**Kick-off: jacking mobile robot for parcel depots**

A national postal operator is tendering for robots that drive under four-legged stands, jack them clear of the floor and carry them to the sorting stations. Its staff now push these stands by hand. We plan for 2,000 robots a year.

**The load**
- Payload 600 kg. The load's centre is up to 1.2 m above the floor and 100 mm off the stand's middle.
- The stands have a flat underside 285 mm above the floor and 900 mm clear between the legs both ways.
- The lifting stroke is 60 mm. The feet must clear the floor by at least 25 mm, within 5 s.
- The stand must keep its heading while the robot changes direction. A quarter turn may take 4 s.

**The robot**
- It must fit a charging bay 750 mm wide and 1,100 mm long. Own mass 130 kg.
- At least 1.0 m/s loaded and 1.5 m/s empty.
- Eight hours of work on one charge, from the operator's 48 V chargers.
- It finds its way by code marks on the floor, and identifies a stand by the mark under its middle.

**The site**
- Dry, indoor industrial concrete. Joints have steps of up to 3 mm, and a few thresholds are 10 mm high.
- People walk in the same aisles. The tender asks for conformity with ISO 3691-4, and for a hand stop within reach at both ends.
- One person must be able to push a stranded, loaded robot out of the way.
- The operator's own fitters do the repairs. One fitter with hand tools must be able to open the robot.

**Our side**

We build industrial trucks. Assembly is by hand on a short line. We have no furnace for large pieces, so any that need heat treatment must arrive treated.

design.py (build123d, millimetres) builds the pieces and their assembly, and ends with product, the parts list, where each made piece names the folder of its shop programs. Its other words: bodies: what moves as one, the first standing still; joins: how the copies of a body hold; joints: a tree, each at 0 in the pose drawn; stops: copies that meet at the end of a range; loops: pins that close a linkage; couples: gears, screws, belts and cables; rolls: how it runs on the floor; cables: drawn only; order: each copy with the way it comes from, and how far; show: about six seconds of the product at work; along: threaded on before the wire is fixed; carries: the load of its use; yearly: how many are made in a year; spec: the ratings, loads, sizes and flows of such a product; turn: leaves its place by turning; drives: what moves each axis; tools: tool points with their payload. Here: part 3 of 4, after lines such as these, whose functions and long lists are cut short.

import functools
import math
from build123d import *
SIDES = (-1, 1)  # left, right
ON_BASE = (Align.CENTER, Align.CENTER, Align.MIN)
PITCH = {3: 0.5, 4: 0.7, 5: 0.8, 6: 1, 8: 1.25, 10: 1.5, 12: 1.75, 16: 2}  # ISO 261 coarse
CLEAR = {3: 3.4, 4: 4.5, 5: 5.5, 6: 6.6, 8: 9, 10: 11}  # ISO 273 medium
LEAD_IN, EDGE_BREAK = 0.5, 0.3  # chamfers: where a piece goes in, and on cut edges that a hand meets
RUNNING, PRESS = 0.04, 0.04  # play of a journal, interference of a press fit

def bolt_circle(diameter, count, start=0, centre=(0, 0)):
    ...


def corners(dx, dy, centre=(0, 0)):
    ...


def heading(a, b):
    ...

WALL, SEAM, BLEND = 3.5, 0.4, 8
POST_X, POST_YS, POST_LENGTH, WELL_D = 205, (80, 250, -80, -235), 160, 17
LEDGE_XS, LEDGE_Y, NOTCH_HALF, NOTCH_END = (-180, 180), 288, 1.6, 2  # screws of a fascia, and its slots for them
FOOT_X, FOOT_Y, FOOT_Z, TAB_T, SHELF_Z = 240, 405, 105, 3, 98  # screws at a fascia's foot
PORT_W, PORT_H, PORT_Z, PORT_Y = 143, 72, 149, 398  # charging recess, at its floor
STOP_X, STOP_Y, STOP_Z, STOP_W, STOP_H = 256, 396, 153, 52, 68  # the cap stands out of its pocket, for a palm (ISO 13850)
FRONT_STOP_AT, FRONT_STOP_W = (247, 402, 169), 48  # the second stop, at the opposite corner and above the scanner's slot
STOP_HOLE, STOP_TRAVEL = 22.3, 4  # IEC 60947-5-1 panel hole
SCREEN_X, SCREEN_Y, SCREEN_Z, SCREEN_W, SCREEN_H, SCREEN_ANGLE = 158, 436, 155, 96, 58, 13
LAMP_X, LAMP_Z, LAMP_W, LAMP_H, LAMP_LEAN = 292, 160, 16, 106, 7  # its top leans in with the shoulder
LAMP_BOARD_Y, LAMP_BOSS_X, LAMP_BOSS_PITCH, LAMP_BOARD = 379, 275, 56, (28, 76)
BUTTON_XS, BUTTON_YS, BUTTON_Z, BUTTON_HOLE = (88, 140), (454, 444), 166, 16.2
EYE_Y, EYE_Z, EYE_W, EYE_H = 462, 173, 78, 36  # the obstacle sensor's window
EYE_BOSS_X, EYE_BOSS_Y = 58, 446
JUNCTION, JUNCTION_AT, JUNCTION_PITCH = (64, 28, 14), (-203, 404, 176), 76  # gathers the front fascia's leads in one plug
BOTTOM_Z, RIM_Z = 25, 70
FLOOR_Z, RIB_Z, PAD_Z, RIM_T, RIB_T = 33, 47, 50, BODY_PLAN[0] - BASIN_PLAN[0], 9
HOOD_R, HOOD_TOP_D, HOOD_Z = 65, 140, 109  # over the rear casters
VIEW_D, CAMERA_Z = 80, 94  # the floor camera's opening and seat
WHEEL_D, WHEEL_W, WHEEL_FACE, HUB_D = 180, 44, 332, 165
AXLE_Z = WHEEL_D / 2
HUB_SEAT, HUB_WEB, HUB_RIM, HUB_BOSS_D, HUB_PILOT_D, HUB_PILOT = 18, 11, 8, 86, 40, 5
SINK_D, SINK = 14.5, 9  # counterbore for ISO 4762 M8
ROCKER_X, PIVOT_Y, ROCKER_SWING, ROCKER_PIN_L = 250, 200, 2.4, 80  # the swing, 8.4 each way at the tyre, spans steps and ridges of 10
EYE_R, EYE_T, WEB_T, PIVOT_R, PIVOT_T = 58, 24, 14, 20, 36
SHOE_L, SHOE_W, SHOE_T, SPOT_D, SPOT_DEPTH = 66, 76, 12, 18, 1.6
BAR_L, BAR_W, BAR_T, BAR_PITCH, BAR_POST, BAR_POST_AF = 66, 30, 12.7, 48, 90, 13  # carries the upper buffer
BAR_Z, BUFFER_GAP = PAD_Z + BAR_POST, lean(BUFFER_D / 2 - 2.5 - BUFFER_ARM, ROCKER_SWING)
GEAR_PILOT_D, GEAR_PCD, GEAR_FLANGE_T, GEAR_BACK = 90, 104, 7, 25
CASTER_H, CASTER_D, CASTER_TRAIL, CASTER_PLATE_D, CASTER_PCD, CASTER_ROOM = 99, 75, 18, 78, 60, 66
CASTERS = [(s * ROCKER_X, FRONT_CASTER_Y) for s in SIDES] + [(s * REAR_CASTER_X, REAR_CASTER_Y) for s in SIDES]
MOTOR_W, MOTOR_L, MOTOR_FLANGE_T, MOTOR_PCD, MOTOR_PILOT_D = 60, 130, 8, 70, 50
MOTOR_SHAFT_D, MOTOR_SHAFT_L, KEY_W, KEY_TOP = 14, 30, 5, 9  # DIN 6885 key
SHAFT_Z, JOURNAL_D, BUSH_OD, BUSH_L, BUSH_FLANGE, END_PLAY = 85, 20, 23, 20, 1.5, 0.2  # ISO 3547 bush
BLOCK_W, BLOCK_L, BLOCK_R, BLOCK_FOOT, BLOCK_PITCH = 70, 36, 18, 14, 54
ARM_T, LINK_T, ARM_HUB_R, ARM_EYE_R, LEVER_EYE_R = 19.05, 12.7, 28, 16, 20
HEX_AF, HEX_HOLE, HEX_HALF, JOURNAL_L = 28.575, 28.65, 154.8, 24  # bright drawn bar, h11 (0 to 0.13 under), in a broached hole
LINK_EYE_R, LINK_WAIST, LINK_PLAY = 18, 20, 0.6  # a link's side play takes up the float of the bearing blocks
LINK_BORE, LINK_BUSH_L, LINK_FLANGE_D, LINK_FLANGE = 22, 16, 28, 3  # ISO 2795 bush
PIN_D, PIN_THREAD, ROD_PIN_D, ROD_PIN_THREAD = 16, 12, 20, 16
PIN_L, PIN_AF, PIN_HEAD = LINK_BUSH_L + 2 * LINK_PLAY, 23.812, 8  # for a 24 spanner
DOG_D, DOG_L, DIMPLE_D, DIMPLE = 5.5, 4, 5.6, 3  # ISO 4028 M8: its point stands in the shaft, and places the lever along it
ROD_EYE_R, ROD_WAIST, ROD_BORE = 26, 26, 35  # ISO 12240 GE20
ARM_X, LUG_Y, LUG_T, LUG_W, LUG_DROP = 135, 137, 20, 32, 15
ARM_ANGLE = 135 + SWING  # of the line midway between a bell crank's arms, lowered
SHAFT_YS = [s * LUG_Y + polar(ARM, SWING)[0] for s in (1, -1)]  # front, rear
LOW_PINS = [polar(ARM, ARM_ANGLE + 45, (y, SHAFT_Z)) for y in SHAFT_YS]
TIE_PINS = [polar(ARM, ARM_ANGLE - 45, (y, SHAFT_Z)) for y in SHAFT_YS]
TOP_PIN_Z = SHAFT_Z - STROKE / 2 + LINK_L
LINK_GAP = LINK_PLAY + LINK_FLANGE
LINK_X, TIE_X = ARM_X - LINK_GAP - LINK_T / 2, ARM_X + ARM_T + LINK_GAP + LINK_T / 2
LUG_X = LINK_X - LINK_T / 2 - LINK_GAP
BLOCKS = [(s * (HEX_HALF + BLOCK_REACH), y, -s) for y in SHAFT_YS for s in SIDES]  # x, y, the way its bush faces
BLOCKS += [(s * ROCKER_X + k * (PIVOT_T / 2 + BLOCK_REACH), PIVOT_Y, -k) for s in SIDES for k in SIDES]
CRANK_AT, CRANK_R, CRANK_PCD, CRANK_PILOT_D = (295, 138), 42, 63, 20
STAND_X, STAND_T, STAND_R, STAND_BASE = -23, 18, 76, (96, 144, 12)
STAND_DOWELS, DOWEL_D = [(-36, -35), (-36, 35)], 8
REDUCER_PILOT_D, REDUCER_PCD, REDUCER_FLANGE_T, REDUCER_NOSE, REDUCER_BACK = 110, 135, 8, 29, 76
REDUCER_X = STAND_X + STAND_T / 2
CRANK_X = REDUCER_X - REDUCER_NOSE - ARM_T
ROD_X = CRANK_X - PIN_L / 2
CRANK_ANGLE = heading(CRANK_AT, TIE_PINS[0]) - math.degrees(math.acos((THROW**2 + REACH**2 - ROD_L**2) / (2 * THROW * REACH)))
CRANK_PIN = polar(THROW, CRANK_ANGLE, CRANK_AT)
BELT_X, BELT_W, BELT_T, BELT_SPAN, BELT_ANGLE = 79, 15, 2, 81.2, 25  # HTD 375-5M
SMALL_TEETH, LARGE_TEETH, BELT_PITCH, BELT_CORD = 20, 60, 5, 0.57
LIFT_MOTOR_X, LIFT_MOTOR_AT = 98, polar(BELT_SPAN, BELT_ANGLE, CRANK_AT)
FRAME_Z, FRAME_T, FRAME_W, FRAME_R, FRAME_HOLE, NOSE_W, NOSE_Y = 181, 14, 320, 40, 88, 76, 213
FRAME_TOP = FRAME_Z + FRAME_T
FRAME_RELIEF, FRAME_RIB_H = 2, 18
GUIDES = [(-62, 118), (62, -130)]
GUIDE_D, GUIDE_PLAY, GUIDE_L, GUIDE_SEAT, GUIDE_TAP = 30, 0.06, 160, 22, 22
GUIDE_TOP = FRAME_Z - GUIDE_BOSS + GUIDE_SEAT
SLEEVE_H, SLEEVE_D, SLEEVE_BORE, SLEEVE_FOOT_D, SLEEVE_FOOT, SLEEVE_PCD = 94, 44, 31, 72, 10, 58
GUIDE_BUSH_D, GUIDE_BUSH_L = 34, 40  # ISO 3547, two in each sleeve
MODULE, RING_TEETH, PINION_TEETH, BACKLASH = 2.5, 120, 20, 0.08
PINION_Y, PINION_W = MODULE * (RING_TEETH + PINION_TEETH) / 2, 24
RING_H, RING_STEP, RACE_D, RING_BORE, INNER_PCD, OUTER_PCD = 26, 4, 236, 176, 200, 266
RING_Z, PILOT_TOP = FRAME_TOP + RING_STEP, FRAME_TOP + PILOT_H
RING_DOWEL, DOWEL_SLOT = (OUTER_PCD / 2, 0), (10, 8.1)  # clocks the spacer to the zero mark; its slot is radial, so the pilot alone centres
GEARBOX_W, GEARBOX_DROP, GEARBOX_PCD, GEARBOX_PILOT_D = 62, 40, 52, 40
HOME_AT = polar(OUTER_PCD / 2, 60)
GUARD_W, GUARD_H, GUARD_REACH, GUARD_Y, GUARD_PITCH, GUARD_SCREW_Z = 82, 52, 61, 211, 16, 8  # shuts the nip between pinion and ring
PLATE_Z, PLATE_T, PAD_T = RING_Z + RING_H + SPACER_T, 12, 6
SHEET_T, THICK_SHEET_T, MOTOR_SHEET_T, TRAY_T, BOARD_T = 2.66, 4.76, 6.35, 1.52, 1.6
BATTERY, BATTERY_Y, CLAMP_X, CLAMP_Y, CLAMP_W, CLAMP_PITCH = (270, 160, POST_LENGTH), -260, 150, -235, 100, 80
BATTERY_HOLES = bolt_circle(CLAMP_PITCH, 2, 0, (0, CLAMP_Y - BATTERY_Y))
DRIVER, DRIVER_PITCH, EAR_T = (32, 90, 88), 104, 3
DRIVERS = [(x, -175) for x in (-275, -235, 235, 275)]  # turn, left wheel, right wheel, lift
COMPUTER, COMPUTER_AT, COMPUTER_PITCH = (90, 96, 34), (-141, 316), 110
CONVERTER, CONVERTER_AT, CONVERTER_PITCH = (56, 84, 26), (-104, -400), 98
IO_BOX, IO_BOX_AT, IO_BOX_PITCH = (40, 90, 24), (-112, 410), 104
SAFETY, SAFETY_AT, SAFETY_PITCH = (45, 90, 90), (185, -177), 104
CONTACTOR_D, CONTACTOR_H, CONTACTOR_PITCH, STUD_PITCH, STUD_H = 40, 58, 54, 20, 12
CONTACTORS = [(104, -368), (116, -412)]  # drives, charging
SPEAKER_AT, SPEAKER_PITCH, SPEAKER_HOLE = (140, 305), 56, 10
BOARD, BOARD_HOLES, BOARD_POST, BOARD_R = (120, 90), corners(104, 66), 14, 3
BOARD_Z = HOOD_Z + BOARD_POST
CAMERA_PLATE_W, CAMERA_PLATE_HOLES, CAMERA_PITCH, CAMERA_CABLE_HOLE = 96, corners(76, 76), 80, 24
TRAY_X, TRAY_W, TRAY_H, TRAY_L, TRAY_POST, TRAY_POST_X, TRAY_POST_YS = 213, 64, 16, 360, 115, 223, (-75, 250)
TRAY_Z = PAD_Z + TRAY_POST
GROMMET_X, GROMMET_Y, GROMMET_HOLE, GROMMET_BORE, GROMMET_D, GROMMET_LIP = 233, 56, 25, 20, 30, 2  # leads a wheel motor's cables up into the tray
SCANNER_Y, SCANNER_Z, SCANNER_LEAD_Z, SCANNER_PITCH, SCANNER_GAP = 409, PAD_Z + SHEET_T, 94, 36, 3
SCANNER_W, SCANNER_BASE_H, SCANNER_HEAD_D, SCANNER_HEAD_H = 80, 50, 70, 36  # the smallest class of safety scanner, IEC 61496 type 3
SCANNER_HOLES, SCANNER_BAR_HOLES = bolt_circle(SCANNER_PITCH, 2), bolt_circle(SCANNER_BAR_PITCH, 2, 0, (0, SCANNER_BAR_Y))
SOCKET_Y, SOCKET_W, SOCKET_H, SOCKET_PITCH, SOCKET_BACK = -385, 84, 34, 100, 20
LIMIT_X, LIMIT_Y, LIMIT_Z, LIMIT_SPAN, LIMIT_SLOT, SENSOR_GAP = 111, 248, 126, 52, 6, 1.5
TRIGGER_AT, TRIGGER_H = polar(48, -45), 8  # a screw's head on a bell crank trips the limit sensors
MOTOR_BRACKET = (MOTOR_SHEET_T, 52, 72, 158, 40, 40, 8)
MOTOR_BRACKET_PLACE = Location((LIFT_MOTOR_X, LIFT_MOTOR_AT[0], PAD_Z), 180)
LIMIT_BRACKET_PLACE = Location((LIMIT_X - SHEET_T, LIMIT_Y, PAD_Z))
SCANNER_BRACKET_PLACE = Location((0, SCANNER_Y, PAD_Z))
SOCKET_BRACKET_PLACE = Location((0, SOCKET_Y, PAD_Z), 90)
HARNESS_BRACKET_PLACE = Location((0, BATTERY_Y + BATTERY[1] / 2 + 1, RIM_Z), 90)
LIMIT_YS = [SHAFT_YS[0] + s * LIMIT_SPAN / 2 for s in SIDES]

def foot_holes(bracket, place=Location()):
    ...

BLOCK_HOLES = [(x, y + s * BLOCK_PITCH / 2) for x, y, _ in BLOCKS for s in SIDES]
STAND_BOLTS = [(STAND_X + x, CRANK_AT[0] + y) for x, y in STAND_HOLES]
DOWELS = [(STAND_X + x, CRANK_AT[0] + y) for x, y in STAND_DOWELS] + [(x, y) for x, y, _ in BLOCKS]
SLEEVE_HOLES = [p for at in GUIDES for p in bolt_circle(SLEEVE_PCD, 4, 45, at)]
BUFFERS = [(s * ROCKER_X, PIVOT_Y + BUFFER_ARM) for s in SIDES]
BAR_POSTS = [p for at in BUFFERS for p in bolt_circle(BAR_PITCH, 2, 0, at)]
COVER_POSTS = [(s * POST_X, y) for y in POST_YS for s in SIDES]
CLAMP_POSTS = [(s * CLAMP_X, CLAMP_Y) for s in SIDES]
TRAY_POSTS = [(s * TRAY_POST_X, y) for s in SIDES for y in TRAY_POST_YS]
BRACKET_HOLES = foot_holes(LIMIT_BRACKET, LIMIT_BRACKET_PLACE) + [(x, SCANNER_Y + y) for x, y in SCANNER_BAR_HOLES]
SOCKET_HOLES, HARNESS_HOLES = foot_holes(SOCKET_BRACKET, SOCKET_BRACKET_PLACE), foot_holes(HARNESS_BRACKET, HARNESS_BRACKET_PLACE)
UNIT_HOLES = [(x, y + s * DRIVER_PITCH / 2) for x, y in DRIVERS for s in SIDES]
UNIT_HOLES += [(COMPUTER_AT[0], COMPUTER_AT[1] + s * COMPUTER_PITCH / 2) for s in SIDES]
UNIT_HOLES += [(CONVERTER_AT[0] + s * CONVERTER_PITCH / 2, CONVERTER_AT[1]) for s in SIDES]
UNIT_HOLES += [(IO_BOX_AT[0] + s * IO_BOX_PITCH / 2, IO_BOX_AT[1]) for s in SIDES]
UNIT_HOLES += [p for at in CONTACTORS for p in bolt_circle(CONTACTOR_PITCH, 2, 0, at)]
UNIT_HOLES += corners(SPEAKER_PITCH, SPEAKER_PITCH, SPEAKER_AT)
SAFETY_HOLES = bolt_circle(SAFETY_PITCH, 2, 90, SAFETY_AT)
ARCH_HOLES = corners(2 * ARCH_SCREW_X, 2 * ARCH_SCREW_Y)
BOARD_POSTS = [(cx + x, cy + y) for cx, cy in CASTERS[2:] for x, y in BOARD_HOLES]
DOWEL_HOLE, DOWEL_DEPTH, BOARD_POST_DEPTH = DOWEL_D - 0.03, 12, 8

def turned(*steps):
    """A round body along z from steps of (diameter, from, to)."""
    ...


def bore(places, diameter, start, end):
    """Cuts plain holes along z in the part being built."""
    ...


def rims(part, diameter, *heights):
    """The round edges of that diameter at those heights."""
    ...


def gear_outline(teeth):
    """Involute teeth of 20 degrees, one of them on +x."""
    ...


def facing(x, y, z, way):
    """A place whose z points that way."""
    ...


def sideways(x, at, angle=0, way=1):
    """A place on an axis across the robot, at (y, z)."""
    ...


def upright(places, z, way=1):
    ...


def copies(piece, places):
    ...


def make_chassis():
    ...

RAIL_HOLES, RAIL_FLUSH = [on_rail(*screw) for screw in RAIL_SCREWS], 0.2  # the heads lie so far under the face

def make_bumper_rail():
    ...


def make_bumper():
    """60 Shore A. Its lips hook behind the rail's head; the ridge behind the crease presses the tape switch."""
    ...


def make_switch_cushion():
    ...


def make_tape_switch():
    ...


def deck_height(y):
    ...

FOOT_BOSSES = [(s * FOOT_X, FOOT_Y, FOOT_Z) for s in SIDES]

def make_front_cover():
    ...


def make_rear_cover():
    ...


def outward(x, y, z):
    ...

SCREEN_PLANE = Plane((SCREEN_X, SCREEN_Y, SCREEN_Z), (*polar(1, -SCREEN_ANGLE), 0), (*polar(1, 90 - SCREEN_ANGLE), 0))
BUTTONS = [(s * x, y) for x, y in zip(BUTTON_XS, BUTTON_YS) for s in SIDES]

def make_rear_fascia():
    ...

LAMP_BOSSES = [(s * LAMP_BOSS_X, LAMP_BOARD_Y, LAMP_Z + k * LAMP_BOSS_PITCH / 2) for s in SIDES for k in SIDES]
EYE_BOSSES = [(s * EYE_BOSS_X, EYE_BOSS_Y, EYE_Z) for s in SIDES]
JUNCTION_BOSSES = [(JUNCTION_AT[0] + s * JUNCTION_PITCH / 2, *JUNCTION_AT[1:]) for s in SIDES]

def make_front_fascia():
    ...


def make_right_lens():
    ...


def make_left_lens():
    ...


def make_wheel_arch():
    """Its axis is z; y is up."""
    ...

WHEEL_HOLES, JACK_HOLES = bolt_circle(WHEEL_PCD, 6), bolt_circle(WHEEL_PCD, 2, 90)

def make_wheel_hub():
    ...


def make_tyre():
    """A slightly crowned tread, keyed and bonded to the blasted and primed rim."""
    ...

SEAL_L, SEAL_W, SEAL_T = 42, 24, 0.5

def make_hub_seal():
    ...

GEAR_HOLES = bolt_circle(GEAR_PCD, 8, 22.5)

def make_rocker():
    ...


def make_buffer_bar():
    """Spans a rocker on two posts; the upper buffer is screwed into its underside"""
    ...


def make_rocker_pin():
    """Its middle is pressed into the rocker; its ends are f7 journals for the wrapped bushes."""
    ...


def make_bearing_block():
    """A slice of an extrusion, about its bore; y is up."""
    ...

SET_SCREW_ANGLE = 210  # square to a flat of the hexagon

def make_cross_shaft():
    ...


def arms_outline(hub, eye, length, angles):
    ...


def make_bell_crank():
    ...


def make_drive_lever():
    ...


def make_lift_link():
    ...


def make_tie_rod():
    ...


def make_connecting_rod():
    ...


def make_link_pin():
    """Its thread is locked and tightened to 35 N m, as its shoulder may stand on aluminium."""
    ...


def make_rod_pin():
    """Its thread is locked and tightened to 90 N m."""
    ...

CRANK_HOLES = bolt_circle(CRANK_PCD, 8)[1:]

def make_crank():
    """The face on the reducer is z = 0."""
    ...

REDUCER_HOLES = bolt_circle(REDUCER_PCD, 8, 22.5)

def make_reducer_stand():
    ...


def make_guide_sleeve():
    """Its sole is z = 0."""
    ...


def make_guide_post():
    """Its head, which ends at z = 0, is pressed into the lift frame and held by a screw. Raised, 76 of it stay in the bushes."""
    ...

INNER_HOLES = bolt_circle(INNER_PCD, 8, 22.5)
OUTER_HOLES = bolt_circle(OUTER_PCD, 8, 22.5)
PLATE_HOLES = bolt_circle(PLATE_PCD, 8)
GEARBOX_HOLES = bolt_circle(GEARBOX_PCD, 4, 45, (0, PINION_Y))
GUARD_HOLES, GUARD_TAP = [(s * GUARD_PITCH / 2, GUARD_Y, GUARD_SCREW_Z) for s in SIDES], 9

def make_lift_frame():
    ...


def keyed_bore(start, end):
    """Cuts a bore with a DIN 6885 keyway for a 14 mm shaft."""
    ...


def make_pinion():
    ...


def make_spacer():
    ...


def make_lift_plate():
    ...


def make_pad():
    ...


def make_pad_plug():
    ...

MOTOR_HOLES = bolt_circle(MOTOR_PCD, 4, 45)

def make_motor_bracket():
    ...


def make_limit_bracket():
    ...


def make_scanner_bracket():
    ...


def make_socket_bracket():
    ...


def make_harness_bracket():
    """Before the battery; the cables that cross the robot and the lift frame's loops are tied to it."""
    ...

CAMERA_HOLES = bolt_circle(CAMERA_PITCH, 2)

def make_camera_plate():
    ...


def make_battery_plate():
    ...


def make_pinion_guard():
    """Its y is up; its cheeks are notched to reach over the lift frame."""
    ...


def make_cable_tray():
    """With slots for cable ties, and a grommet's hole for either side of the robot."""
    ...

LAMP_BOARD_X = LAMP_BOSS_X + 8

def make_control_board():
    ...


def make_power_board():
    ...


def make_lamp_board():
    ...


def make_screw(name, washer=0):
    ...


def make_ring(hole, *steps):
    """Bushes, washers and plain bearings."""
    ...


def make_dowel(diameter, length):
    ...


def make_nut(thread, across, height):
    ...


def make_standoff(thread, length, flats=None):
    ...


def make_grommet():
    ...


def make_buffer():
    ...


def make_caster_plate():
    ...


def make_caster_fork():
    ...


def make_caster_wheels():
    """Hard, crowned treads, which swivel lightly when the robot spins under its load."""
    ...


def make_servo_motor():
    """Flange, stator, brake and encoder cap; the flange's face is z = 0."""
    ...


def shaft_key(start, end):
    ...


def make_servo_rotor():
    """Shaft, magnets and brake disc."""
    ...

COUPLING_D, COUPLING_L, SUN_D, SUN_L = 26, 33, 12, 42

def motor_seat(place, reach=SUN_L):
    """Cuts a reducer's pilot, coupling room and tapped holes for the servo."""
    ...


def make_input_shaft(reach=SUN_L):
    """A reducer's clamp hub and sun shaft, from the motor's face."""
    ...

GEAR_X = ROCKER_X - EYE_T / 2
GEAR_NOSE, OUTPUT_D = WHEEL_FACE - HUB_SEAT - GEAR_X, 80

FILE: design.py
def make_wheel_reducer():
    with BuildPart() as reducer:
        add(turned((GEAR_PCD + 12, -GEAR_FLANGE_T, 0), (GEAR_PILOT_D - 0.03, 0, EYE_T), (GEAR_PILOT_D - 1, EYE_T, GEAR_NOSE - 6)))
        with BuildSketch(Plane.XY.offset(-GEAR_BACK)):
            RectangleRounded(GEARBOX_W, GEARBOX_W, 5)
        extrude(amount=GEAR_BACK - GEAR_FLANGE_T)
        bore(GEAR_HOLES, CLEAR[6], -GEAR_FLANGE_T, 0)
        motor_seat(Pos(0, 0, -GEAR_BACK))
        add(turned((OUTPUT_D + 0.06, SUN_L - GEAR_BACK, GEAR_NOSE), (OUTPUT_D + 3, 39.9, 50.1)), mode=Mode.SUBTRACT)
    return reducer.part


def output_flange(start, face, collar, pilot, holes):
    with BuildPart() as flange:
        add(turned((OUTPUT_D, start, face), (OUTPUT_D + 2.9, collar, collar + 10), (pilot - RUNNING, face, face + 4)))
        chamfer(rims(flange, pilot - RUNNING, face + 4), LEAD_IN)
        bore(holes, 8, face - 14, face)
    return flange.part


def make_wheel_flange():
    return output_flange(SUN_L - GEAR_BACK + 0.5, GEAR_NOSE, 40, HUB_PILOT_D, WHEEL_HOLES)


def make_lift_reducer():
    with BuildPart() as reducer:
        add(turned((70, -REDUCER_BACK, -54), (98, -54, -REDUCER_FLANGE_T), (REDUCER_PCD + 10, -REDUCER_FLANGE_T, 0), (REDUCER_PILOT_D - 0.03, 0, REDUCER_NOSE - 7)))
        chamfer(rims(reducer, REDUCER_PILOT_D - 0.03, REDUCER_NOSE - 7) + rims(reducer, 98, -54), 1)
        bore(REDUCER_HOLES, CLEAR[5], -REDUCER_FLANGE_T, 0)
        add(turned((MOTOR_SHAFT_D + 0.06, -REDUCER_BACK, -10), (31, -66.1, -55.9), (OUTPUT_D + 0.06, -10, REDUCER_NOSE), (OUTPUT_D + 3, 1.9, 12.1)), mode=Mode.SUBTRACT)
    return reducer.part


def make_lift_flange():
    return output_flange(-9.5, REDUCER_NOSE, 2, CRANK_PILOT_D, CRANK_HOLES)


def make_lift_input():
    with BuildPart() as shaft:
        add(turned((MOTOR_SHAFT_D - 0.01, -REDUCER_BACK - 38, -10), (30, -66, -56)))
        shaft_key(-REDUCER_BACK - 36, -REDUCER_BACK - 8)
    return shaft.part


def pulley_radius(teeth):
    return teeth * BELT_PITCH / (2 * math.pi) - BELT_CORD


PULLEY_HUB, PULLEY_SCREW_Z = 12, 15


def make_pulley(teeth, hub=0):
    radius, half = pulley_radius(teeth), BELT_W / 2 + 1
    with BuildPart() as pulley:
        with BuildSketch():
            Circle(radius)
            with PolarLocations(radius - 0.6, teeth, 180 / teeth):
                Circle(1.5, mode=Mode.SUBTRACT)
        extrude(amount=half, both=True)
        add([turned((2 * radius + 6, s * (half + 0.5) - 0.5, s * (half + 0.5) + 0.5)) for s in SIDES])
        if hub:
            add(turned((30, half, half + hub)))
        keyed_bore(-30, 30)
        with Locations(facing(0, 0, PULLEY_SCREW_Z if hub else 0, (0, 1, 0))):
            Cylinder(2, 16, align=ON_BASE, mode=Mode.SUBTRACT)
    return pulley.part


def make_belt():
    with BuildPart() as belt:
        with BuildSketch():
            for more, mode in ((BELT_T, Mode.ADD), (0, Mode.SUBTRACT)):
                add(arms_outline(pulley_radius(LARGE_TEETH) + more, pulley_radius(SMALL_TEETH) + more, BELT_SPAN, (0,)), mode=mode)
        extrude(amount=BELT_W / 2, both=True)
    return belt.part


def make_inner_ring():
    with BuildPart() as ring:
        add(make_ring(RING_BORE, (RACE_D - 2, 0, RING_H), (RACE_D + 8, 10, 20)))
        chamfer(rims(ring, RING_BORE, 0), LEAD_IN)
        with Locations(*upright(INNER_HOLES, RING_H)):
            CounterBoreHole(CLEAR[8] / 2, SINK_D / 2, SINK)
    return ring.part


def make_toothed_ring():
    with BuildPart() as ring:
        extrude(gear_outline(RING_TEETH), RING_H)
        add(turned((RACE_D, 0, RING_H), (RACE_D + 8.1, 9.95 - RING_STEP, 20.05 - RING_STEP)), mode=Mode.SUBTRACT)
        bore(OUTER_HOLES, 8, RING_H - 20, RING_H)
        bore([RING_DOWEL], DOWEL_HOLE, RING_H - DOWEL_DEPTH, RING_H)
        chamfer(rims(ring, RACE_D, RING_H), LEAD_IN)
        bore([HOME_AT], 16, 0, 5)  # the zero mark
    return ring.part


GEARBOX_NECK, GEARBOX_ADAPTER, PINION_Z = 120, 36, RING_Z + 1
CROWN_HUB_D = 25
TURN_INPUT_L = GEARBOX_NECK - CROWN_HUB_D / 2 - 0.5
GEARBOX_SEAT = facing(0, -GEARBOX_NECK, -GEARBOX_DROP, (0, 1, 0))


def make_turn_gearbox():
    """Motor adapter, 10:1 planetary stage and input bearings lie in the neck; the 5:1 hypoid stage is in the head. Its axes meet"""
    with BuildPart() as gearbox:
        with BuildSketch():
            RectangleRounded(GEARBOX_W, GEARBOX_W, 5)
        extrude(amount=-GEARBOX_DROP - GEARBOX_W / 2)
        with BuildSketch(Plane(GEARBOX_SEAT)):
            RectangleRounded(MOTOR_W, MOTOR_W, 4)
        extrude(amount=GEARBOX_ADAPTER)
        with Locations(GEARBOX_SEAT):
            Cylinder(MOTOR_W / 2 - 0.5, GEARBOX_NECK, align=ON_BASE)
        add(turned((GEARBOX_PILOT_D - 0.03, 0, 6)))
        chamfer(rims(gearbox, GEARBOX_PILOT_D - 0.03, 6), LEAD_IN)
        bore(bolt_circle(GEARBOX_PCD, 4, 45), 5, -9, 0)
        motor_seat(GEARBOX_SEAT, TURN_INPUT_L)
        add(turned((20.06, -10, 6), (CROWN_HUB_D + 0.06, -60.1, -9.9)), mode=Mode.SUBTRACT)
    return gearbox.part


TURN_SHAFT_TOP = PINION_Z - FRAME_Z + PINION_W - 0.5


def make_turn_shaft():
    with BuildPart() as shaft:
        add(turned((CROWN_HUB_D, -60, -10), (20, -10, PINION_Z - FRAME_Z), (MOTOR_SHAFT_D - 0.02, 0, TURN_SHAFT_TOP)))
        chamfer(rims(shaft, MOTOR_SHAFT_D - 0.02, TURN_SHAFT_TOP), LEAD_IN)
        shaft_key(PINION_Z - FRAME_Z + 2, TURN_SHAFT_TOP - 2)
        bore([(0, 0)], 6, TURN_SHAFT_TOP - 14, TURN_SHAFT_TOP)
    return shaft.part


SOCKET_RISE = 8


def make_unit(size, pitch, sockets):
    """A cased unit with two ears along y and sockets on its lid."""
    with BuildPart() as unit:
        with BuildSketch():
            RectangleRounded(*size[:2], 3)
        extrude(amount=size[2])
        with BuildSketch():
            RectangleRounded(24, pitch + 12, 3)
        extrude(amount=EAR_T)
        bore(bolt_circle(pitch, 2, 90), CLEAR[4], 0, EAR_T)
        with Locations(*[(s * size[0] / 2, y, 6) for s in SIDES for y in range(-32, 33, 8)]):  # cooling grooves
            Box(4, 4, size[2], align=ON_BASE, mode=Mode.SUBTRACT)
        with Locations(*upright(sockets, size[2])):
            Box(10, 10, SOCKET_RISE, align=ON_BASE)
    return unit.part


def make_contactor():
    """A sealed can with two ears along x, two studs and a barrier between them."""
    with BuildPart() as contactor:
        with BuildSketch():
            SlotCenterToCenter(CONTACTOR_PITCH, 13)
        extrude(amount=EAR_T)
        add(turned((CONTACTOR_D, 0, CONTACTOR_H)))
        with Locations((0, 0, CONTACTOR_H)):
            Box(2, CONTACTOR_D - 6, STUD_H, align=ON_BASE)
            with GridLocations(STUD_PITCH, 0, 2, 1):
                Cylinder(4.5, STUD_H, align=ON_BASE)
        bore(bolt_circle(CONTACTOR_PITCH, 2), CLEAR[4], 0, EAR_T)
    return contactor.part

def make_junction():
    with BuildPart() as junction:
        Box(*JUNCTION, align=ON_BASE)
        with BuildSketch():
            SlotCenterToCenter(JUNCTION_PITCH, 10)
        extrude(amount=BOARD_T)
        bore(bolt_circle(JUNCTION_PITCH, 2), 3.2, 0, BOARD_T)
        with Locations(*upright(JUNCTION_SOCKETS, JUNCTION[2])):
            Box(10, 10, SOCKET_RISE, align=ON_BASE)
        with Locations((*COVER_PLUG, JUNCTION[2])):
            Box(22, 10, SOCKET_RISE, align=ON_BASE)
    return junction.part


BATTERY_PLUG, WAKE_PLUG = (BATTERY[0] / 2 + 10, -60, 125), (-BATTERY[0] / 2 - 6, -45, 135)


def make_battery():
    with BuildPart() as battery:
        Box(*BATTERY, align=ON_BASE)
        fillet(battery.edges().filter_by(Axis.Z), 6)
        with Locations((BATTERY[0] / 2, *BATTERY_PLUG[1:])):
            Box(20, 26, 20)
        with Locations((-BATTERY[0] / 2, *WAKE_PLUG[1:])):
            Box(12, 12, 12)
        bore(BATTERY_HOLES, 5, BATTERY[2] - 12, BATTERY[2])
    return battery.part


def make_camera():
    """A code reader with its ring light."""
    with BuildPart() as camera:
        with BuildSketch():
            SlotCenterToCenter(CAMERA_PITCH, 14)
        extrude(amount=EAR_T)
        add(turned((64, 0, 22), (10, -2, 0)))
        bore([(0, 0)], 40, 14, 22)
        add(turned((18, 14, 24)))
        with Locations(*upright(bolt_circle(52, 12), 22)):
            Cylinder(2.5, 1.5, align=ON_BASE)
        bore(CAMERA_HOLES, CLEAR[4], 0, EAR_T)
    return camera.part


def make_scanner():
    """About the middle of its sole."""
    with BuildPart() as scanner:
        Box(SCANNER_W, SCANNER_W, SCANNER_BASE_H, align=ON_BASE)
        fillet(scanner.edges().filter_by(Axis.Z), 10)
        with Locations((0, 0, SCANNER_BASE_H)):
            Cone(SCANNER_HEAD_D / 2, SCANNER_HEAD_D / 2 - 4, SCANNER_HEAD_H, align=ON_BASE)
        bore(SCANNER_HOLES, 4, 0, 10)
    return scanner.part


def make_charging_socket():
    with BuildPart() as socket:
        for width, height, radius, start, end in ((56, 20, 5, -SOCKET_BACK, 0), (SOCKET_PITCH + 12, SOCKET_H + 6, 4, 0, 8), (SOCKET_W, SOCKET_H, 6, 8, 30)):
            with BuildSketch(Plane.XY.offset(start)):
                RectangleRounded(width, height, radius)
            extrude(amount=end - start)
        for pitch, diameter in ((64, 8), (30, 14), (8, 3)):  # guide, power and signal contacts
            bore(bolt_circle(pitch, 2), diameter, 10, 30)
        bore(bolt_circle(SOCKET_PITCH, 2), 4, 0, 8)
    return socket.part


def make_speaker():
    with BuildPart() as speaker:
        with BuildSketch():
            RectangleRounded(SPEAKER_PITCH + 12, SPEAKER_PITCH + 12, 6)
        extrude(amount=EAR_T)
        with Locations((0, 0, EAR_T)):
            Cone(31, 19, 12, align=ON_BASE)
        add(turned((40, 15, 27)))
        Cone(29, 10, 10, align=ON_BASE, mode=Mode.SUBTRACT)
        bore(corners(SPEAKER_PITCH, SPEAKER_PITCH), CLEAR[4], 0, EAR_T)
    return speaker.part


SCREEN_T = 14


def make_screen():
    with BuildPart() as screen:
        with Locations((0, 0, -WALL - SCREEN_T)):
            Box(SCREEN_W + 12, SCREEN_H + 13, SCREEN_T, align=ON_BASE)
            Box(SCREEN_W, SCREEN_H, SCREEN_T + WALL - 0.5, align=ON_BASE)
    return screen.part


STOP_NECK, STOP_BACK, STOP_CAP_D, STOP_CAP_H, BUTTON_BACK, SENSOR_L = 7, 40, 31, 13, 22, 45


def make_stop_switch():
    with BuildPart() as switch:
        add(turned((20, -STOP_BACK, -16), (22, -16, 0), (44, 0, 2), (28, 2, STOP_NECK)))
        add(turned((12.1, -10, STOP_NECK), (16.1, -12 - STOP_TRAVEL, -10)), mode=Mode.SUBTRACT)
    return switch.part


def make_stop_cap():
    with BuildPart() as cap:
        under = STOP_NECK + STOP_TRAVEL
        add(turned((16, -12, -10), (12, -10, under), (STOP_CAP_D, under, under + STOP_CAP_H)))
        fillet(rims(cap, STOP_CAP_D, under + STOP_CAP_H), 4)
    return cap.part


def make_button():
    with BuildPart() as button:
        add(turned((16, -BUTTON_BACK, 0), (19, 0, 2)))
        chamfer(rims(button, 19, 2), 1)
        add(make_ring(11, (13, 1.5, 2)), mode=Mode.SUBTRACT)
    return button.part


def make_obstacle_sensor():
    with BuildPart() as sensor:
        with BuildSketch(Plane.XY.offset(-10)):
            SlotOverall(EYE_W, EYE_H)
        extrude(amount=EYE_Y - EYE_BOSS_Y + 10)
        with BuildSketch():
            SlotCenterToCenter(2 * EYE_BOSS_X, 12)
        extrude(amount=-BOARD_T)
        bore(bolt_circle(2 * EYE_BOSS_X, 2), 3.2, -BOARD_T, 0)
    return sensor.part


def make_proximity_sensor():
    """Its face is z = 0."""
    return turned((12, 5 - SENSOR_L, 0), (9, -SENSOR_L, 5 - SENSOR_L))


# ---------------------------------------------------------------- places

REAR = Rot(0, 0, 180)
AXLE = (0, AXLE_Z)
UP, DOWN, FORE, AFT, LEFT, RIGHT = (0, 0, 1), (0, 0, -1), (0, 1, 0), (0, -1, 0), (-1, 0, 0), (1, 0, 0)


def across(x, at, way):
    """A place on an axis across the robot whose y stays up."""
    return sideways(x, at, 90 - 90 * way, way)


def on(places, points, z, way=1):
    return [place * spot for place in places for spot in upright(points, z, way)]


def along(places, z, way=1):
    return on(places, [(0, 0)], z, way)


RAIL_SCREW_PLACES = [end * hole for end in (Location(), REAR) for hole in RAIL_HOLES]
GEAR_PLACES = [across(s * GEAR_X, AXLE, s) for s in SIDES]
WHEEL_PLACES = [across(s * WHEEL_FACE, AXLE, -s) for s in SIDES]
BLOCK_PLACES = [across(x, (y, SHAFT_Z), way) for x, y, way in BLOCKS]
ARM_PLACES = [sideways(x, (y, SHAFT_Z), ARM_ANGLE) for y in SHAFT_YS for x in (-ARM_X - ARM_T, ARM_X)]
LEVER_PLACE = sideways(CRANK_X, (SHAFT_YS[0], SHAFT_Z), ARM_ANGLE)
PIN_PLACES = [sideways(s * ARM_X, at, way=-s) for at in LOW_PINS for s in SIDES]  # bell crank to link
PIN_PLACES += [sideways(s * LUG_X, (y, TOP_PIN_Z), way=s) for y, _ in LOW_PINS for s in SIDES]  # link to frame
PIN_PLACES += [sideways(s * (ARM_X + ARM_T), at, way=s) for at in TIE_PINS for s in SIDES]  # bell crank to tie rod
ROD_PIN_PLACES = [sideways(CRANK_X, at, way=-1) for at in (TIE_PINS[0], CRANK_PIN)]
REDUCER_PLACE = sideways(REDUCER_X, CRANK_AT, way=-1)
CRANK_PLACE = REDUCER_PLACE * Location((0, 0, REDUCER_NOSE), -CRANK_ANGLE)
GEARBOX_PLACE = Pos(0, PINION_Y, FRAME_Z)
PINION_TURN = Rot(0, 0, 180 / PINION_TEETH)
MOTOR_PLACES = [place * Location((0, 0, -GEAR_BACK), -90 * s) for place, s in zip(GEAR_PLACES, SIDES)]
MOTOR_PLACES += [sideways(LIFT_MOTOR_X, LIFT_MOTOR_AT, 90, -1), GEARBOX_PLACE * GEARBOX_SEAT * Rot(0, 0, 90)]
ROTOR_PLACES = MOTOR_PLACES[:2] + [sideways(LIFT_MOTOR_X, LIFT_MOTOR_AT, way=-1), MOTOR_PLACES[3]]
CAMERA_PLACES = upright([(0, 0)], CAMERA_Z, -1) + upright([(0, 0)], PILOT_TOP + THICK_SHEET_T)
STOP_PLACES = [REAR * outward(STOP_X, STOP_Y, STOP_Z).location, outward(*FRONT_STOP_AT).location]
JUNCTION_PLACE = facing(*JUNCTION_AT, AFT)
BUTTON_PLACES = [outward(x, y, BUTTON_Z).location for x, y in BUTTONS]
SENSOR_PLACES = [sideways(ARM_X - TRIGGER_H - SENSOR_GAP, (y, LIMIT_Z)) for y in LIMIT_YS] + upright([HOME_AT], RING_Z - SENSOR_GAP)
POST_TOP = PAD_Z + POST_LENGTH
PINION_WASHER_T, SLOT_WASHER_T = 1.6, 1.6

SCREWS = {  # the standard part, and where its copies stand; all that go into metal, and the lift's pins, take medium threadlocker
    "Wheel screw": ("ISO4762 M8x20", on(WHEEL_PLACES, WHEEL_HOLES, SINK, -1)),
    "Wheel reducer screw": ("ISO4762 M6x20", on(GEAR_PLACES, GEAR_HOLES, -GEAR_FLANGE_T, -1)),
    "Motor screw": ("ISO4762 M5x14", on(MOTOR_PLACES, MOTOR_HOLES, -MOTOR_FLANGE_T, -1)),
    "Caster screw": ("ISO4762 M8x20", on(upright(CASTERS[:2], CASTER_H + SHOE_T) + upright(CASTERS[2:], HOOD_Z), bolt_circle(CASTER_PCD, 4, 45), 0)),
    "Block screw": ("ISO4762 M8x25", upright(BLOCK_HOLES, PAD_Z + BLOCK_FOOT)),
    "Bar screw": ("ISO4762 M8x25", upright(BAR_POSTS, BAR_Z + BAR_T)),
    "Arm set screw": ("ISO4028 M8x16", [place * Rot(0, 0, SET_SCREW_ANGLE) * facing(HEX_AF / 2 - DIMPLE + 16, 0, ARM_T / 2, RIGHT) for place in ARM_PLACES + [LEVER_PLACE]]),
    "Trigger screw": ("ISO4762 M8x12", on(ARM_PLACES[1:2], [TRIGGER_AT], 0, -1)),
    "Stand screw": ("ISO4762 M10x25", upright(STAND_BOLTS, PAD_Z + STAND_BASE[2])),
    "Lift reducer screw": ("ISO4762 M5x20", on([REDUCER_PLACE], REDUCER_HOLES, -REDUCER_FLANGE_T, -1)),
    "Crank screw": ("ISO4762 M8x20", on([CRANK_PLACE], CRANK_HOLES, ARM_T - SINK)),
    "Motor bracket screw": ("ISO4762 M8x20", upright(foot_holes(MOTOR_BRACKET, MOTOR_BRACKET_PLACE), PAD_Z + MOTOR_SHEET_T + SLOT_WASHER_T)),
    "Pulley set screw": ("ISO4026 M4x5", [Pos(x, y, z + MOTOR_SHAFT_D / 2 + 5) for x, (y, z) in ((BELT_X + PULLEY_SCREW_Z, CRANK_AT), (BELT_X, LIFT_MOTOR_AT))]),
    "Sleeve screw": ("ISO4762 M6x20", upright(SLEEVE_HOLES, RIM_Z + SLEEVE_FOOT)),
    "Guide screw": ("ISO10642 M8x25", upright(GUIDES, FRAME_TOP)),
    "Ring screw": ("ISO4762 M8x30", upright(INNER_HOLES, FRAME_TOP + RING_H - SINK)),
    "Gearbox screw": ("ISO10642 M5x20", upright(GEARBOX_HOLES, FRAME_TOP)),
    "Pinion screw": ("ISO7380 M6x12", upright([(0, PINION_Y)], PINION_Z + PINION_W + PINION_WASHER_T)),
    "Guard screw": ("ISO7380 M4x8", [facing(x, y + TRAY_T, FRAME_Z + z, FORE) for x, y, z in GUARD_HOLES]),
    "Spacer screw": ("ISO4762 M8x20", upright(OUTER_HOLES, PLATE_Z - SINK)),
    "Plate screw": ("ISO10642 M8x25", upright(PLATE_HOLES, PLATE_Z + PLATE_T)),
    "Camera screw": ("ISO4762 M4x8", on(CAMERA_PLACES, CAMERA_HOLES, EAR_T)),
    "Camera plate screw": ("ISO4762 M4x12", upright(CAMERA_PLATE_HOLES, CAMERA_Z + THICK_SHEET_T) + upright(CAMERA_PLATE_HOLES, PILOT_TOP + THICK_SHEET_T)),
    "Bracket screw": ("ISO4762 M5x12", upright(BRACKET_HOLES, PAD_Z + SHEET_T) + upright(SOCKET_HOLES, PAD_Z + THICK_SHEET_T) + upright(HARNESS_HOLES, RIM_Z + SHEET_T)),
    "Scanner screw": ("ISO4762 M4x10", on([SCANNER_BRACKET_PLACE], SCANNER_HOLES, 0, -1)),
    "Socket screw": ("ISO4762 M4x12", [facing(s * SOCKET_PITCH / 2, SOCKET_Y + THICK_SHEET_T, PORT_Z, FORE) for s in SIDES]),
    "Unit screw": ("ISO4762 M4x10", upright(UNIT_HOLES, PAD_Z + EAR_T) + upright(SAFETY_HOLES, RIM_Z + EAR_T)),
    "Battery screw": ("ISO4762 M5x12", upright(CLAMP_POSTS + [(x, BATTERY_Y + y) for x, y in BATTERY_HOLES], POST_TOP + SHEET_T)),
    "Tray screw": ("ISO4762 M5x12", upright(TRAY_POSTS, TRAY_Z + TRAY_T)),
    "Board screw": ("ISO4762 M3x6", upright(BOARD_POSTS, BOARD_Z + BOARD_T)),
    "Rail screw": ("ISO10642 M4x12", along(RAIL_SCREW_PLACES, -RAIL_FLUSH)),
    "Arch screw": ("ISO4762 M4x10", upright(ARCH_HOLES, RIM_Z + EAR_T)),
    "Fascia screw": ("TAPPING 2.9x13", on([Location(), REAR], [(x, LEDGE_Y) for x in LEDGE_XS], deck_height(LEDGE_Y - 1))),
    "Foot screw": ("TAPPING 2.9x9.5", [end * facing(x, y - TAB_T, z, AFT) for end in (Location(), REAR) for x, y, z in FOOT_BOSSES]),
    "Lamp screw": ("TAPPING 2.9x9.5", [facing(x, y - BOARD_T, z, AFT) for x, y, z in LAMP_BOSSES]),
    "Sensor screw": ("TAPPING 2.9x9.5", [facing(x, y - BOARD_T, z, AFT) for x, y, z in EYE_BOSSES + JUNCTION_BOSSES]),
}


def screws(name):
    return copies(make_screw(SCREWS[name][0]), SCREWS[name][1])


# Sockets on the units' lids and plugs on the boards
DRIVER_SOCKETS = {name: (0, 38.5 - 11 * k) for k, name in enumerate(("motor", "encoder", "input", "stop 2", "stop 1", "bus 2", "bus 1", "supply"))}
DRIVER_SOCKETS |= {"encoder out": (10.5, 33), "release": (10.5, -22)}
SAFETY_SOCKETS = {"front bumper": (14, 36), "scanner": (14, 24), "left drivers": (-14, 24), "right drivers": (14, -9.5), "rear bumper": (14, -24), "contactor": (14, -36), "control": (2, -36),
                  "rear stop": (-10, -36), "front stop": (2, 36), "left encoder": (-14, 12), "right encoder": (14, 12)}
JUNCTION_SOCKETS, COVER_PLUG = [(x, -7) for x in range(-24, 25, 12)] + [(12, 7), (24, 7)], (-14, 7)
COMPUTER_SOCKETS = {"trunk": (-28, -6), "io": (-28, 28), "load camera": (-28, -28), "floor camera": (28, -28), "scanner": (28, 28)}
CONVERTER_SOCKETS = {"in": (0, -12), "out": (0, 28)}
IO_SOCKETS = [(x, y) for x in (-9, 9) for y in range(36, -37, -12)]
CONVERTER_PLACE, IO_BOX_PLACE = Location((*CONVERTER_AT, PAD_Z), 90), Location((*IO_BOX_AT, PAD_Z), 90)
CONTROL_PLUGS = {"computer": (-34, 36), "bus": (-16, 36), "cover": (2, 36), "battery": (22, 36), "supply": (44, 17), "safety": (-41, 0), "screen": (-28, -36), "contactor": (14, -36), "dock": (34, -36),
                 "left brake": (-40, 22), "right brake": (-28, 22)}
POWER_PLUGS = {"turn": (-33, 36), "left wheel": (-11, 36), "right wheel": (11, 36), "lift": (33, 36), "converter": (16, -17), "charge plus": (16, -35), "charge minus": (35, -35),
               "battery plus": (-34, -18), "battery minus": (-45, 3), "to contactor": (-34, -36), "from contactor": (0, 0)}
LAMP_PLUG, BOARD_STUD_H = (-6, 0), 9

if __name__ == "__main__":
    assembly = Compound(children=[
        make_chassis(),  # Chassis-1
        make_front_cover(),  # Front cover-1
        REAR * make_rear_cover(),  # Rear cover-1
        make_front_fascia(),  # Front fascia-1
        REAR * make_rear_fascia(),  # Rear fascia-1
        make_left_lens(),  # Left lens-1
        make_right_lens(),  # Right lens-1
        *copies(make_wheel_arch(), [across(0, AXLE, s) for s in SIDES]),  # Wheel arch
        *copies(make_bumper(), [Location(), REAR]),  # Bumper
        *copies(make_bumper_rail(), [Location(), REAR]),  # Bumper rail
        *copies(make_switch_cushion(), [Location(), REAR]),  # Switch cushion
        *copies(make_tape_switch(), [Location(), REAR]),  # Tape switch
        *copies(make_wheel_hub(), WHEEL_PLACES),  # Wheel hub
        *copies(make_tyre(), WHEEL_PLACES),  # Tyre
        *copies(make_hub_seal(), on(WHEEL_PLACES, [(-24, 0)], -SEAL_T)),  # Hub seal
        *copies(make_rocker(), [sideways(s * ROCKER_X, (PIVOT_Y, SHAFT_Z)) for s in SIDES]),  # Rocker
        *copies(make_rocker_pin(), [sideways(s * ROCKER_X, (PIVOT_Y, SHAFT_Z)) for s in SIDES]),  # Rocker pin
        *copies(make_buffer(), [facing(*at, z, way) for at in BUFFERS for z, way in ((PAD_Z, UP), (BAR_Z, DOWN))]),  # Buffer
        *copies(make_buffer_bar(), upright(BUFFERS, BAR_Z)),  # Buffer bar
        *copies(make_standoff(8, BAR_POST, BAR_POST_AF), upright(BAR_POSTS, PAD_Z)),  # Bar standoff
        *copies(make_bearing_block(), BLOCK_PLACES),  # Bearing block
        *copies(make_ring(JOURNAL_D + RUNNING, (BUSH_OD + PRESS, -BUSH_L, 0), (30, 0, BUSH_FLANGE)), along(BLOCK_PLACES, BLOCK_L / 2)),  # Block bush
        *copies(make_caster_plate(), upright(CASTERS, CASTER_H)),  # Caster plate
        *copies(make_caster_fork(), upright(CASTERS, CASTER_H)),  # Caster fork
        *copies(make_caster_wheels(), [sideways(x, (y - CASTER_TRAIL, CASTER_D / 2)) for x, y in CASTERS]),  # Caster wheels
        *copies(make_servo_motor(), MOTOR_PLACES),  # Servo motor
        *copies(make_servo_rotor(), ROTOR_PLACES),  # Servo rotor
        *copies(make_wheel_reducer(), GEAR_PLACES),  # Wheel reducer
        *copies(make_wheel_flange(), GEAR_PLACES),  # Wheel flange
        *copies(make_input_shaft(), MOTOR_PLACES[:2]),  # Wheel input
        *copies(make_cross_shaft(), [sideways(0, (y, SHAFT_Z), ARM_ANGLE) for y in SHAFT_YS]),  # Cross shaft
        *copies(make_bell_crank(), ARM_PLACES),  # Bell crank
        LEVER_PLACE * make_drive_lever(),  # Drive lever-1
        *copies(make_lift_link(), [sideways(s * LINK_X, at, 90) for at in LOW_PINS for s in SIDES]),  # Lift link
        *copies(make_tie_rod(), [sideways(s * TIE_X, TIE_PINS[1], way=-s) for s in SIDES]),  # Tie rod
        *copies(make_ring(PIN_D, (LINK_FLANGE_D, LINK_PLAY, LINK_GAP), (LINK_BORE + PRESS, LINK_GAP, PIN_L - LINK_PLAY)), PIN_PLACES),  # Link bush
        *copies(make_link_pin(), PIN_PLACES),  # Link pin
        sideways(ROD_X, TIE_PINS[0], heading(TIE_PINS[0], CRANK_PIN)) * make_connecting_rod(),  # Connecting rod-1
        *copies(make_ring(ROD_PIN_D, (24, LINK_PLAY, PIN_L - LINK_PLAY), (ROD_BORE, PIN_L / 2 - 6, PIN_L / 2 + 6)), ROD_PIN_PLACES),  # Rod bearing
        *copies(make_rod_pin(), ROD_PIN_PLACES),  # Rod pin
        CRANK_PLACE * make_crank(),  # Crank-1
        sideways(STAND_X, CRANK_AT) * make_reducer_stand(),  # Reducer stand-1
        *copies(make_dowel(DOWEL_D, 20), upright(DOWELS, PAD_Z - DOWEL_DEPTH)),  # Dowel
        REDUCER_PLACE * make_lift_reducer(),  # Lift reducer-1
        REDUCER_PLACE * Rot(0, 0, -CRANK_ANGLE) * make_lift_flange(),  # Lift flange-1
        REDUCER_PLACE * make_lift_input(),  # Lift input-1
        sideways(BELT_X, CRANK_AT) * make_pulley(LARGE_TEETH, PULLEY_HUB),  # Large pulley-1
        sideways(BELT_X, LIFT_MOTOR_AT) * make_pulley(SMALL_TEETH),  # Small pulley-1
        sideways(BELT_X, CRANK_AT, BELT_ANGLE) * make_belt(),  # Belt-1
        MOTOR_BRACKET_PLACE * make_motor_bracket(),  # Motor bracket-1
        *copies(make_ring(8.4, (16, 0, SLOT_WASHER_T)), upright(foot_holes(MOTOR_BRACKET, MOTOR_BRACKET_PLACE), PAD_Z + MOTOR_SHEET_T)),  # Slot washer
        *copies(make_guide_sleeve(), upright(GUIDES, RIM_Z)),  # Guide sleeve
        *copies(make_ring(GUIDE_D + 0.02, (GUIDE_BUSH_D + PRESS, 0, GUIDE_BUSH_L)), [Pos(*at, RIM_Z + SLEEVE_H - k * GUIDE_BUSH_L) for at in GUIDES for k in (2, 1)]),  # Guide bush
        *copies(make_guide_post(), upright(GUIDES, GUIDE_TOP)),  # Guide post
        Pos(0, 0, FRAME_Z) * make_lift_frame(),  # Lift frame-1
        Pos(0, 0, FRAME_TOP) * make_inner_ring(),  # Inner ring-1
        Pos(0, 0, RING_Z) * make_toothed_ring(),  # Toothed ring-1
        GEARBOX_PLACE * make_turn_gearbox(),  # Turn gearbox-1
        GEARBOX_PLACE * PINION_TURN * make_turn_shaft(),  # Turn shaft-1
        MOTOR_PLACES[3] * make_input_shaft(TURN_INPUT_L),  # Turn input-1
        Pos(0, PINION_Y, PINION_Z) * PINION_TURN * make_pinion(),  # Pinion-1
        Pos(0, PINION_Y, PINION_Z + PINION_W) * make_ring(6.4, (18, 0, PINION_WASHER_T)),  # Pinion washer-1
        facing(-GUARD_W / 2, GUARD_Y + TRAY_T, FRAME_Z + FRAME_RELIEF + GUARD_H / 2, AFT) * make_pinion_guard(),  # Pinion guard-1
        Pos(*RING_DOWEL, RING_Z + RING_H - DOWEL_DEPTH) * make_dowel(DOWEL_D, 20),  # Ring dowel-1
        Pos(0, 0, RING_Z + RING_H) * make_spacer(),  # Spacer-1
        Pos(0, 0, PLATE_Z) * make_lift_plate(),  # Lift plate-1
        Pos(0, 0, PLATE_Z + PLATE_T) * make_pad(),  # Pad-1
        *copies(make_pad_plug(), upright(PLATE_HOLES, PLATE_Z + PLATE_T)),  # Pad plug
        *copies(make_camera_plate(), [Pos(0, 0, CAMERA_Z), Pos(0, 0, PILOT_TOP)]),  # Camera plate
        *copies(make_camera(), CAMERA_PLACES),  # Camera
        LIMIT_BRACKET_PLACE * make_limit_bracket(),  # Limit bracket-1
        *copies(make_proximity_sensor(), SENSOR_PLACES),  # Proximity sensor
        *copies(make_nut(12, 18, 6), [sideways(x, (y, LIMIT_Z), way=way) for x, way in ((LIMIT_X, 1), (LIMIT_X - SHEET_T, -1)) for y in LIMIT_YS] + upright([HOME_AT], FRAME_Z, -1)),  # Sensor nut
        SCANNER_BRACKET_PLACE * make_scanner_bracket(),  # Scanner bracket-1

        Pos(0, SCANNER_Y, SCANNER_Z) * make_scanner(),  # Scanner-1
        SOCKET_BRACKET_PLACE * make_socket_bracket(),  # Socket bracket-1
        facing(0, SOCKET_Y, PORT_Z, AFT) * make_charging_socket(),  # Charging socket-1
        HARNESS_BRACKET_PLACE * make_harness_bracket(),  # Harness bracket-1
        Pos(0, BATTERY_Y, PAD_Z) * make_battery(),  # Battery-1
        Pos(0, CLAMP_Y, POST_TOP) * make_battery_plate(),  # Battery plate-1
        *copies(make_unit(DRIVER, DRIVER_PITCH, DRIVER_SOCKETS.values()), upright(DRIVERS, PAD_Z)),  # Servo driver
        Pos(*COMPUTER_AT, PAD_Z) * make_unit(COMPUTER, COMPUTER_PITCH, COMPUTER_SOCKETS.values()),  # Computer-1
        CONVERTER_PLACE * make_unit(CONVERTER, CONVERTER_PITCH, CONVERTER_SOCKETS.values()),  # Converter-1
        IO_BOX_PLACE * make_unit(IO_BOX, IO_BOX_PITCH, IO_SOCKETS),  # IO box-1
        Pos(*SAFETY_AT, RIM_Z) * make_unit(SAFETY, SAFETY_PITCH, SAFETY_SOCKETS.values()),  # Safety controller-1
        *copies(make_contactor(), upright(CONTACTORS, PAD_Z)),  # Contactor
        JUNCTION_PLACE * make_junction(),  # Junction block-1
        Pos(*SPEAKER_AT, PAD_Z) * make_speaker(),  # Speaker-1
        Pos(*CASTERS[2], BOARD_Z) * make_control_board(),  # Control board-1
        Pos(*CASTERS[3], BOARD_Z) * make_power_board(),  # Power board-1
        *copies(make_lamp_board(), [outward(s * LAMP_BOARD_X, LAMP_BOARD_Y - BOARD_T, LAMP_Z).location * Rot(0, 0, 90 - 90 * s) for s in SIDES]),  # Lamp board
        *copies(make_cable_tray(), [Location((s * TRAY_X, sum(TRAY_POST_YS) / 2, TRAY_Z), 90 - 90 * s) for s in SIDES]),  # Cable tray
        *copies(make_grommet(), upright([(s * GROMMET_X, GROMMET_Y) for s in SIDES], TRAY_Z)),  # Grommet
        *copies(make_standoff(5, POST_LENGTH), upright(COVER_POSTS + CLAMP_POSTS, PAD_Z)),  # Long standoff
        *copies(make_standoff(5, TRAY_POST), upright(TRAY_POSTS, PAD_Z)),  # Tray standoff
        *copies(make_standoff(3, BOARD_POST), upright(BOARD_POSTS, HOOD_Z)),  # Board standoff
        REAR * SCREEN_PLANE.location * make_screen(),  # Screen-1
        *copies(make_stop_switch(), STOP_PLACES),  # Stop switch
        *copies(make_stop_cap(), STOP_PLACES),  # Stop cap
        *copies(make_nut(22, 26, 5), along(STOP_PLACES, -WALL, -1)),  # Stop nut
        *copies(make_button(), BUTTON_PLACES[:2]),  # Lit button
        *copies(make_button(), BUTTON_PLACES[2:]),  # Dark button
        *copies(make_nut(16, 19, 3), along(BUTTON_PLACES, -WALL, -1)),  # Button nut
        outward(0, EYE_BOSS_Y, EYE_Z).location * make_obstacle_sensor(),  # Obstacle sensor-1
        *copies(make_screw("ISO4762 M5x12", washer=1), upright(COVER_POSTS, POST_TOP + WALL + 1)),  # Cover screw
        *screws("Wheel screw"),  # Wheel screw
        *screws("Wheel reducer screw"),  # Wheel reducer screw
        *screws("Motor screw"),  # Motor screw
        *screws("Caster screw"),  # Caster screw
        *screws("Block screw"),  # Block screw
        *screws("Bar screw"),  # Bar screw
        *screws("Arm set screw"),  # Arm set screw
        *screws("Trigger screw"),  # Trigger screw
        *screws("Stand screw"),  # Stand screw
        *screws("Lift reducer screw"),  # Lift reducer screw
        *screws("Crank screw"),  # Crank screw
        *screws("Motor bracket screw"),  # Motor bracket screw
        *screws("Pulley set screw"),  # Pulley set screw
        *screws("Sleeve screw"),  # Sleeve screw
        *screws("Guide screw"),  # Guide screw
        *screws("Ring screw"),  # Ring screw
        *screws("Gearbox screw"),  # Gearbox screw
        *screws("Pinion screw"),  # Pinion screw
        *screws("Guard screw"),  # Guard screw
        *screws("Spacer screw"),  # Spacer screw
        *screws("Plate screw"),  # Plate screw
        *screws("Camera screw"),  # Camera screw
        *screws("Camera plate screw"),  # Camera plate screw
        *screws("Bracket screw"),  # Bracket screw
        *screws("Scanner screw"),  # Scanner screw
        *screws("Socket screw"),  # Socket screw
        *screws("Unit screw"),  # Unit screw
        *screws("Battery screw"),  # Battery screw
        *screws("Tray screw"),  # Tray screw
        *screws("Board screw"),  # Board screw
        *screws("Rail screw"),  # Rail screw
        *screws("Arch screw"),  # Arch screw
        *screws("Fascia screw"),  # Fascia screw
        *screws("Foot screw"),  # Foot screw
        *screws("Lamp screw"),  # Lamp screw
        *screws("Sensor screw"),  # Sensor screw
    ])


# ---------------------------------------------------------------- the product

def ids(name, *numbers):
    return [f"{name}-{n}" for n in numbers]


def lot(name, each, which=0):
    """The copies of one place of use, where each place takes so many."""
    return ids(name, *range(each * which + 1, each * (which + 1) + 1))


def thread(male, diameter, start, end, places=((0, 0),), pitch=None, place=Location()):
    at = lambda x, y, z: [round(v, 3) for v in (place * Pos(x, y, z)).position]
    return [{"male": male, "d": diameter, "pitch": pitch or PITCH[diameter], "from": at(x, y, start), "to": at(x, y, end)} for x, y in places]


def bought(name, grams, finish="zinc steel", material="steel", threads=None):
    return {"bought": name, "grams": grams, "finish": finish, "material": material, **({"threads": threads} if threads else {})}


def standoff(size, length, grams):
    return bought(f"aluminium hexagon post {2 * size} across flats x {length}, M{size} male-female", grams, "aluminium", "aluminium", thread(True, size, 0, -2 * size) + thread(False, size, length, length - 2.5 * size))


ORANGE, GREY, BLACK = "#f06a14 plastic", "#26282c plastic", "#1c1d20 paint"
MADE = {
    "Chassis": ("aluminium A356", "#2b2d30 paint"),  # the A356 castings are solution treated and aged to T6 before machining
    "Front cover": ("PP", ORANGE),
    "Rear cover": ("PP", ORANGE),
    "Front fascia": ("PC-ABS", GREY),
    "Rear fascia": ("PC-ABS", GREY),
    "Left lens": ("PC", "#19d23c plastic"),
    "Right lens": ("PC", "#19d23c plastic"),
    "Wheel arch": ("ABS", GREY),
    "Bumper": ("rubber EPDM", "black rubber"),
    "Wheel hub": ("cast iron", BLACK),
    "Tyre": ("TPU", "black rubber"),
    "Hub seal": ("PC", ORANGE),
    "Rocker": ("ductile iron", "dark grey paint"),
    "Bearing block": ("aluminium 6061-T6", "aluminium"),
    "Cross shaft": ("alloy steel 42CrMo4", "blackened steel"),  # bar, quenched and tempered as sold, like the pins
    "Link pin": ("alloy steel 42CrMo4", "blackened steel"),
    "Rod pin": ("alloy steel 42CrMo4", "blackened steel"),
    "Bell crank": ("structural steel S355", "zinc steel"),
    "Drive lever": ("structural steel S355", "zinc steel"),
    "Lift link": ("structural steel S355", "zinc steel"),
    "Tie rod": ("structural steel S355", "zinc steel"),
    "Connecting rod": ("structural steel S355", "zinc steel"),
    "Crank": ("structural steel S355", "zinc steel"),
    "Reducer stand": ("ductile iron", "dark grey paint"),
    "Motor bracket": ("mild steel S235", "zinc steel"),
    "Guide sleeve": ("aluminium 6061-T6", "aluminium"),
    "Guide post": ("steel C45", "steel"),
    "Lift frame": ("aluminium A356", "aluminium"),
    "Pinion": ("case-hardening steel 16MnCr5", "steel"),
    "Pinion guard": ("galvanised steel DX51D", "zinc steel"),
    "Spacer": ("aluminium A356", BLACK),
    "Lift plate": ("aluminium 6061-T6", BLACK),
    "Pad": ("rubber NBR", "#35383d rubber"),
    "Pad plug": ("rubber NBR", "#35383d rubber"),
    "Camera plate": ("mild steel S235", "blackened steel"),
    "Limit bracket": ("mild steel S235", "zinc steel"),
    "Scanner bracket": ("mild steel S235", "zinc steel"),
    "Socket bracket": ("mild steel S235", "zinc steel"),
    "Harness bracket": ("mild steel S235", "zinc steel"),
    "Battery plate": ("mild steel S235", "zinc steel"),
    "Cable tray": ("galvanised steel DX51D", "zinc steel"),
    "Control board": ("FR4", "green plastic"),
    "Power board": ("FR4", "green plastic"),
    "Lamp board": ("FR4", "white plastic"),
    "Bumper rail": ("aluminium 6063-T6", "aluminium"),
    "Rocker pin": ("alloy steel 42CrMo4", "blackened steel"),
    "Buffer bar": ("structural steel S355", "zinc steel"),
}
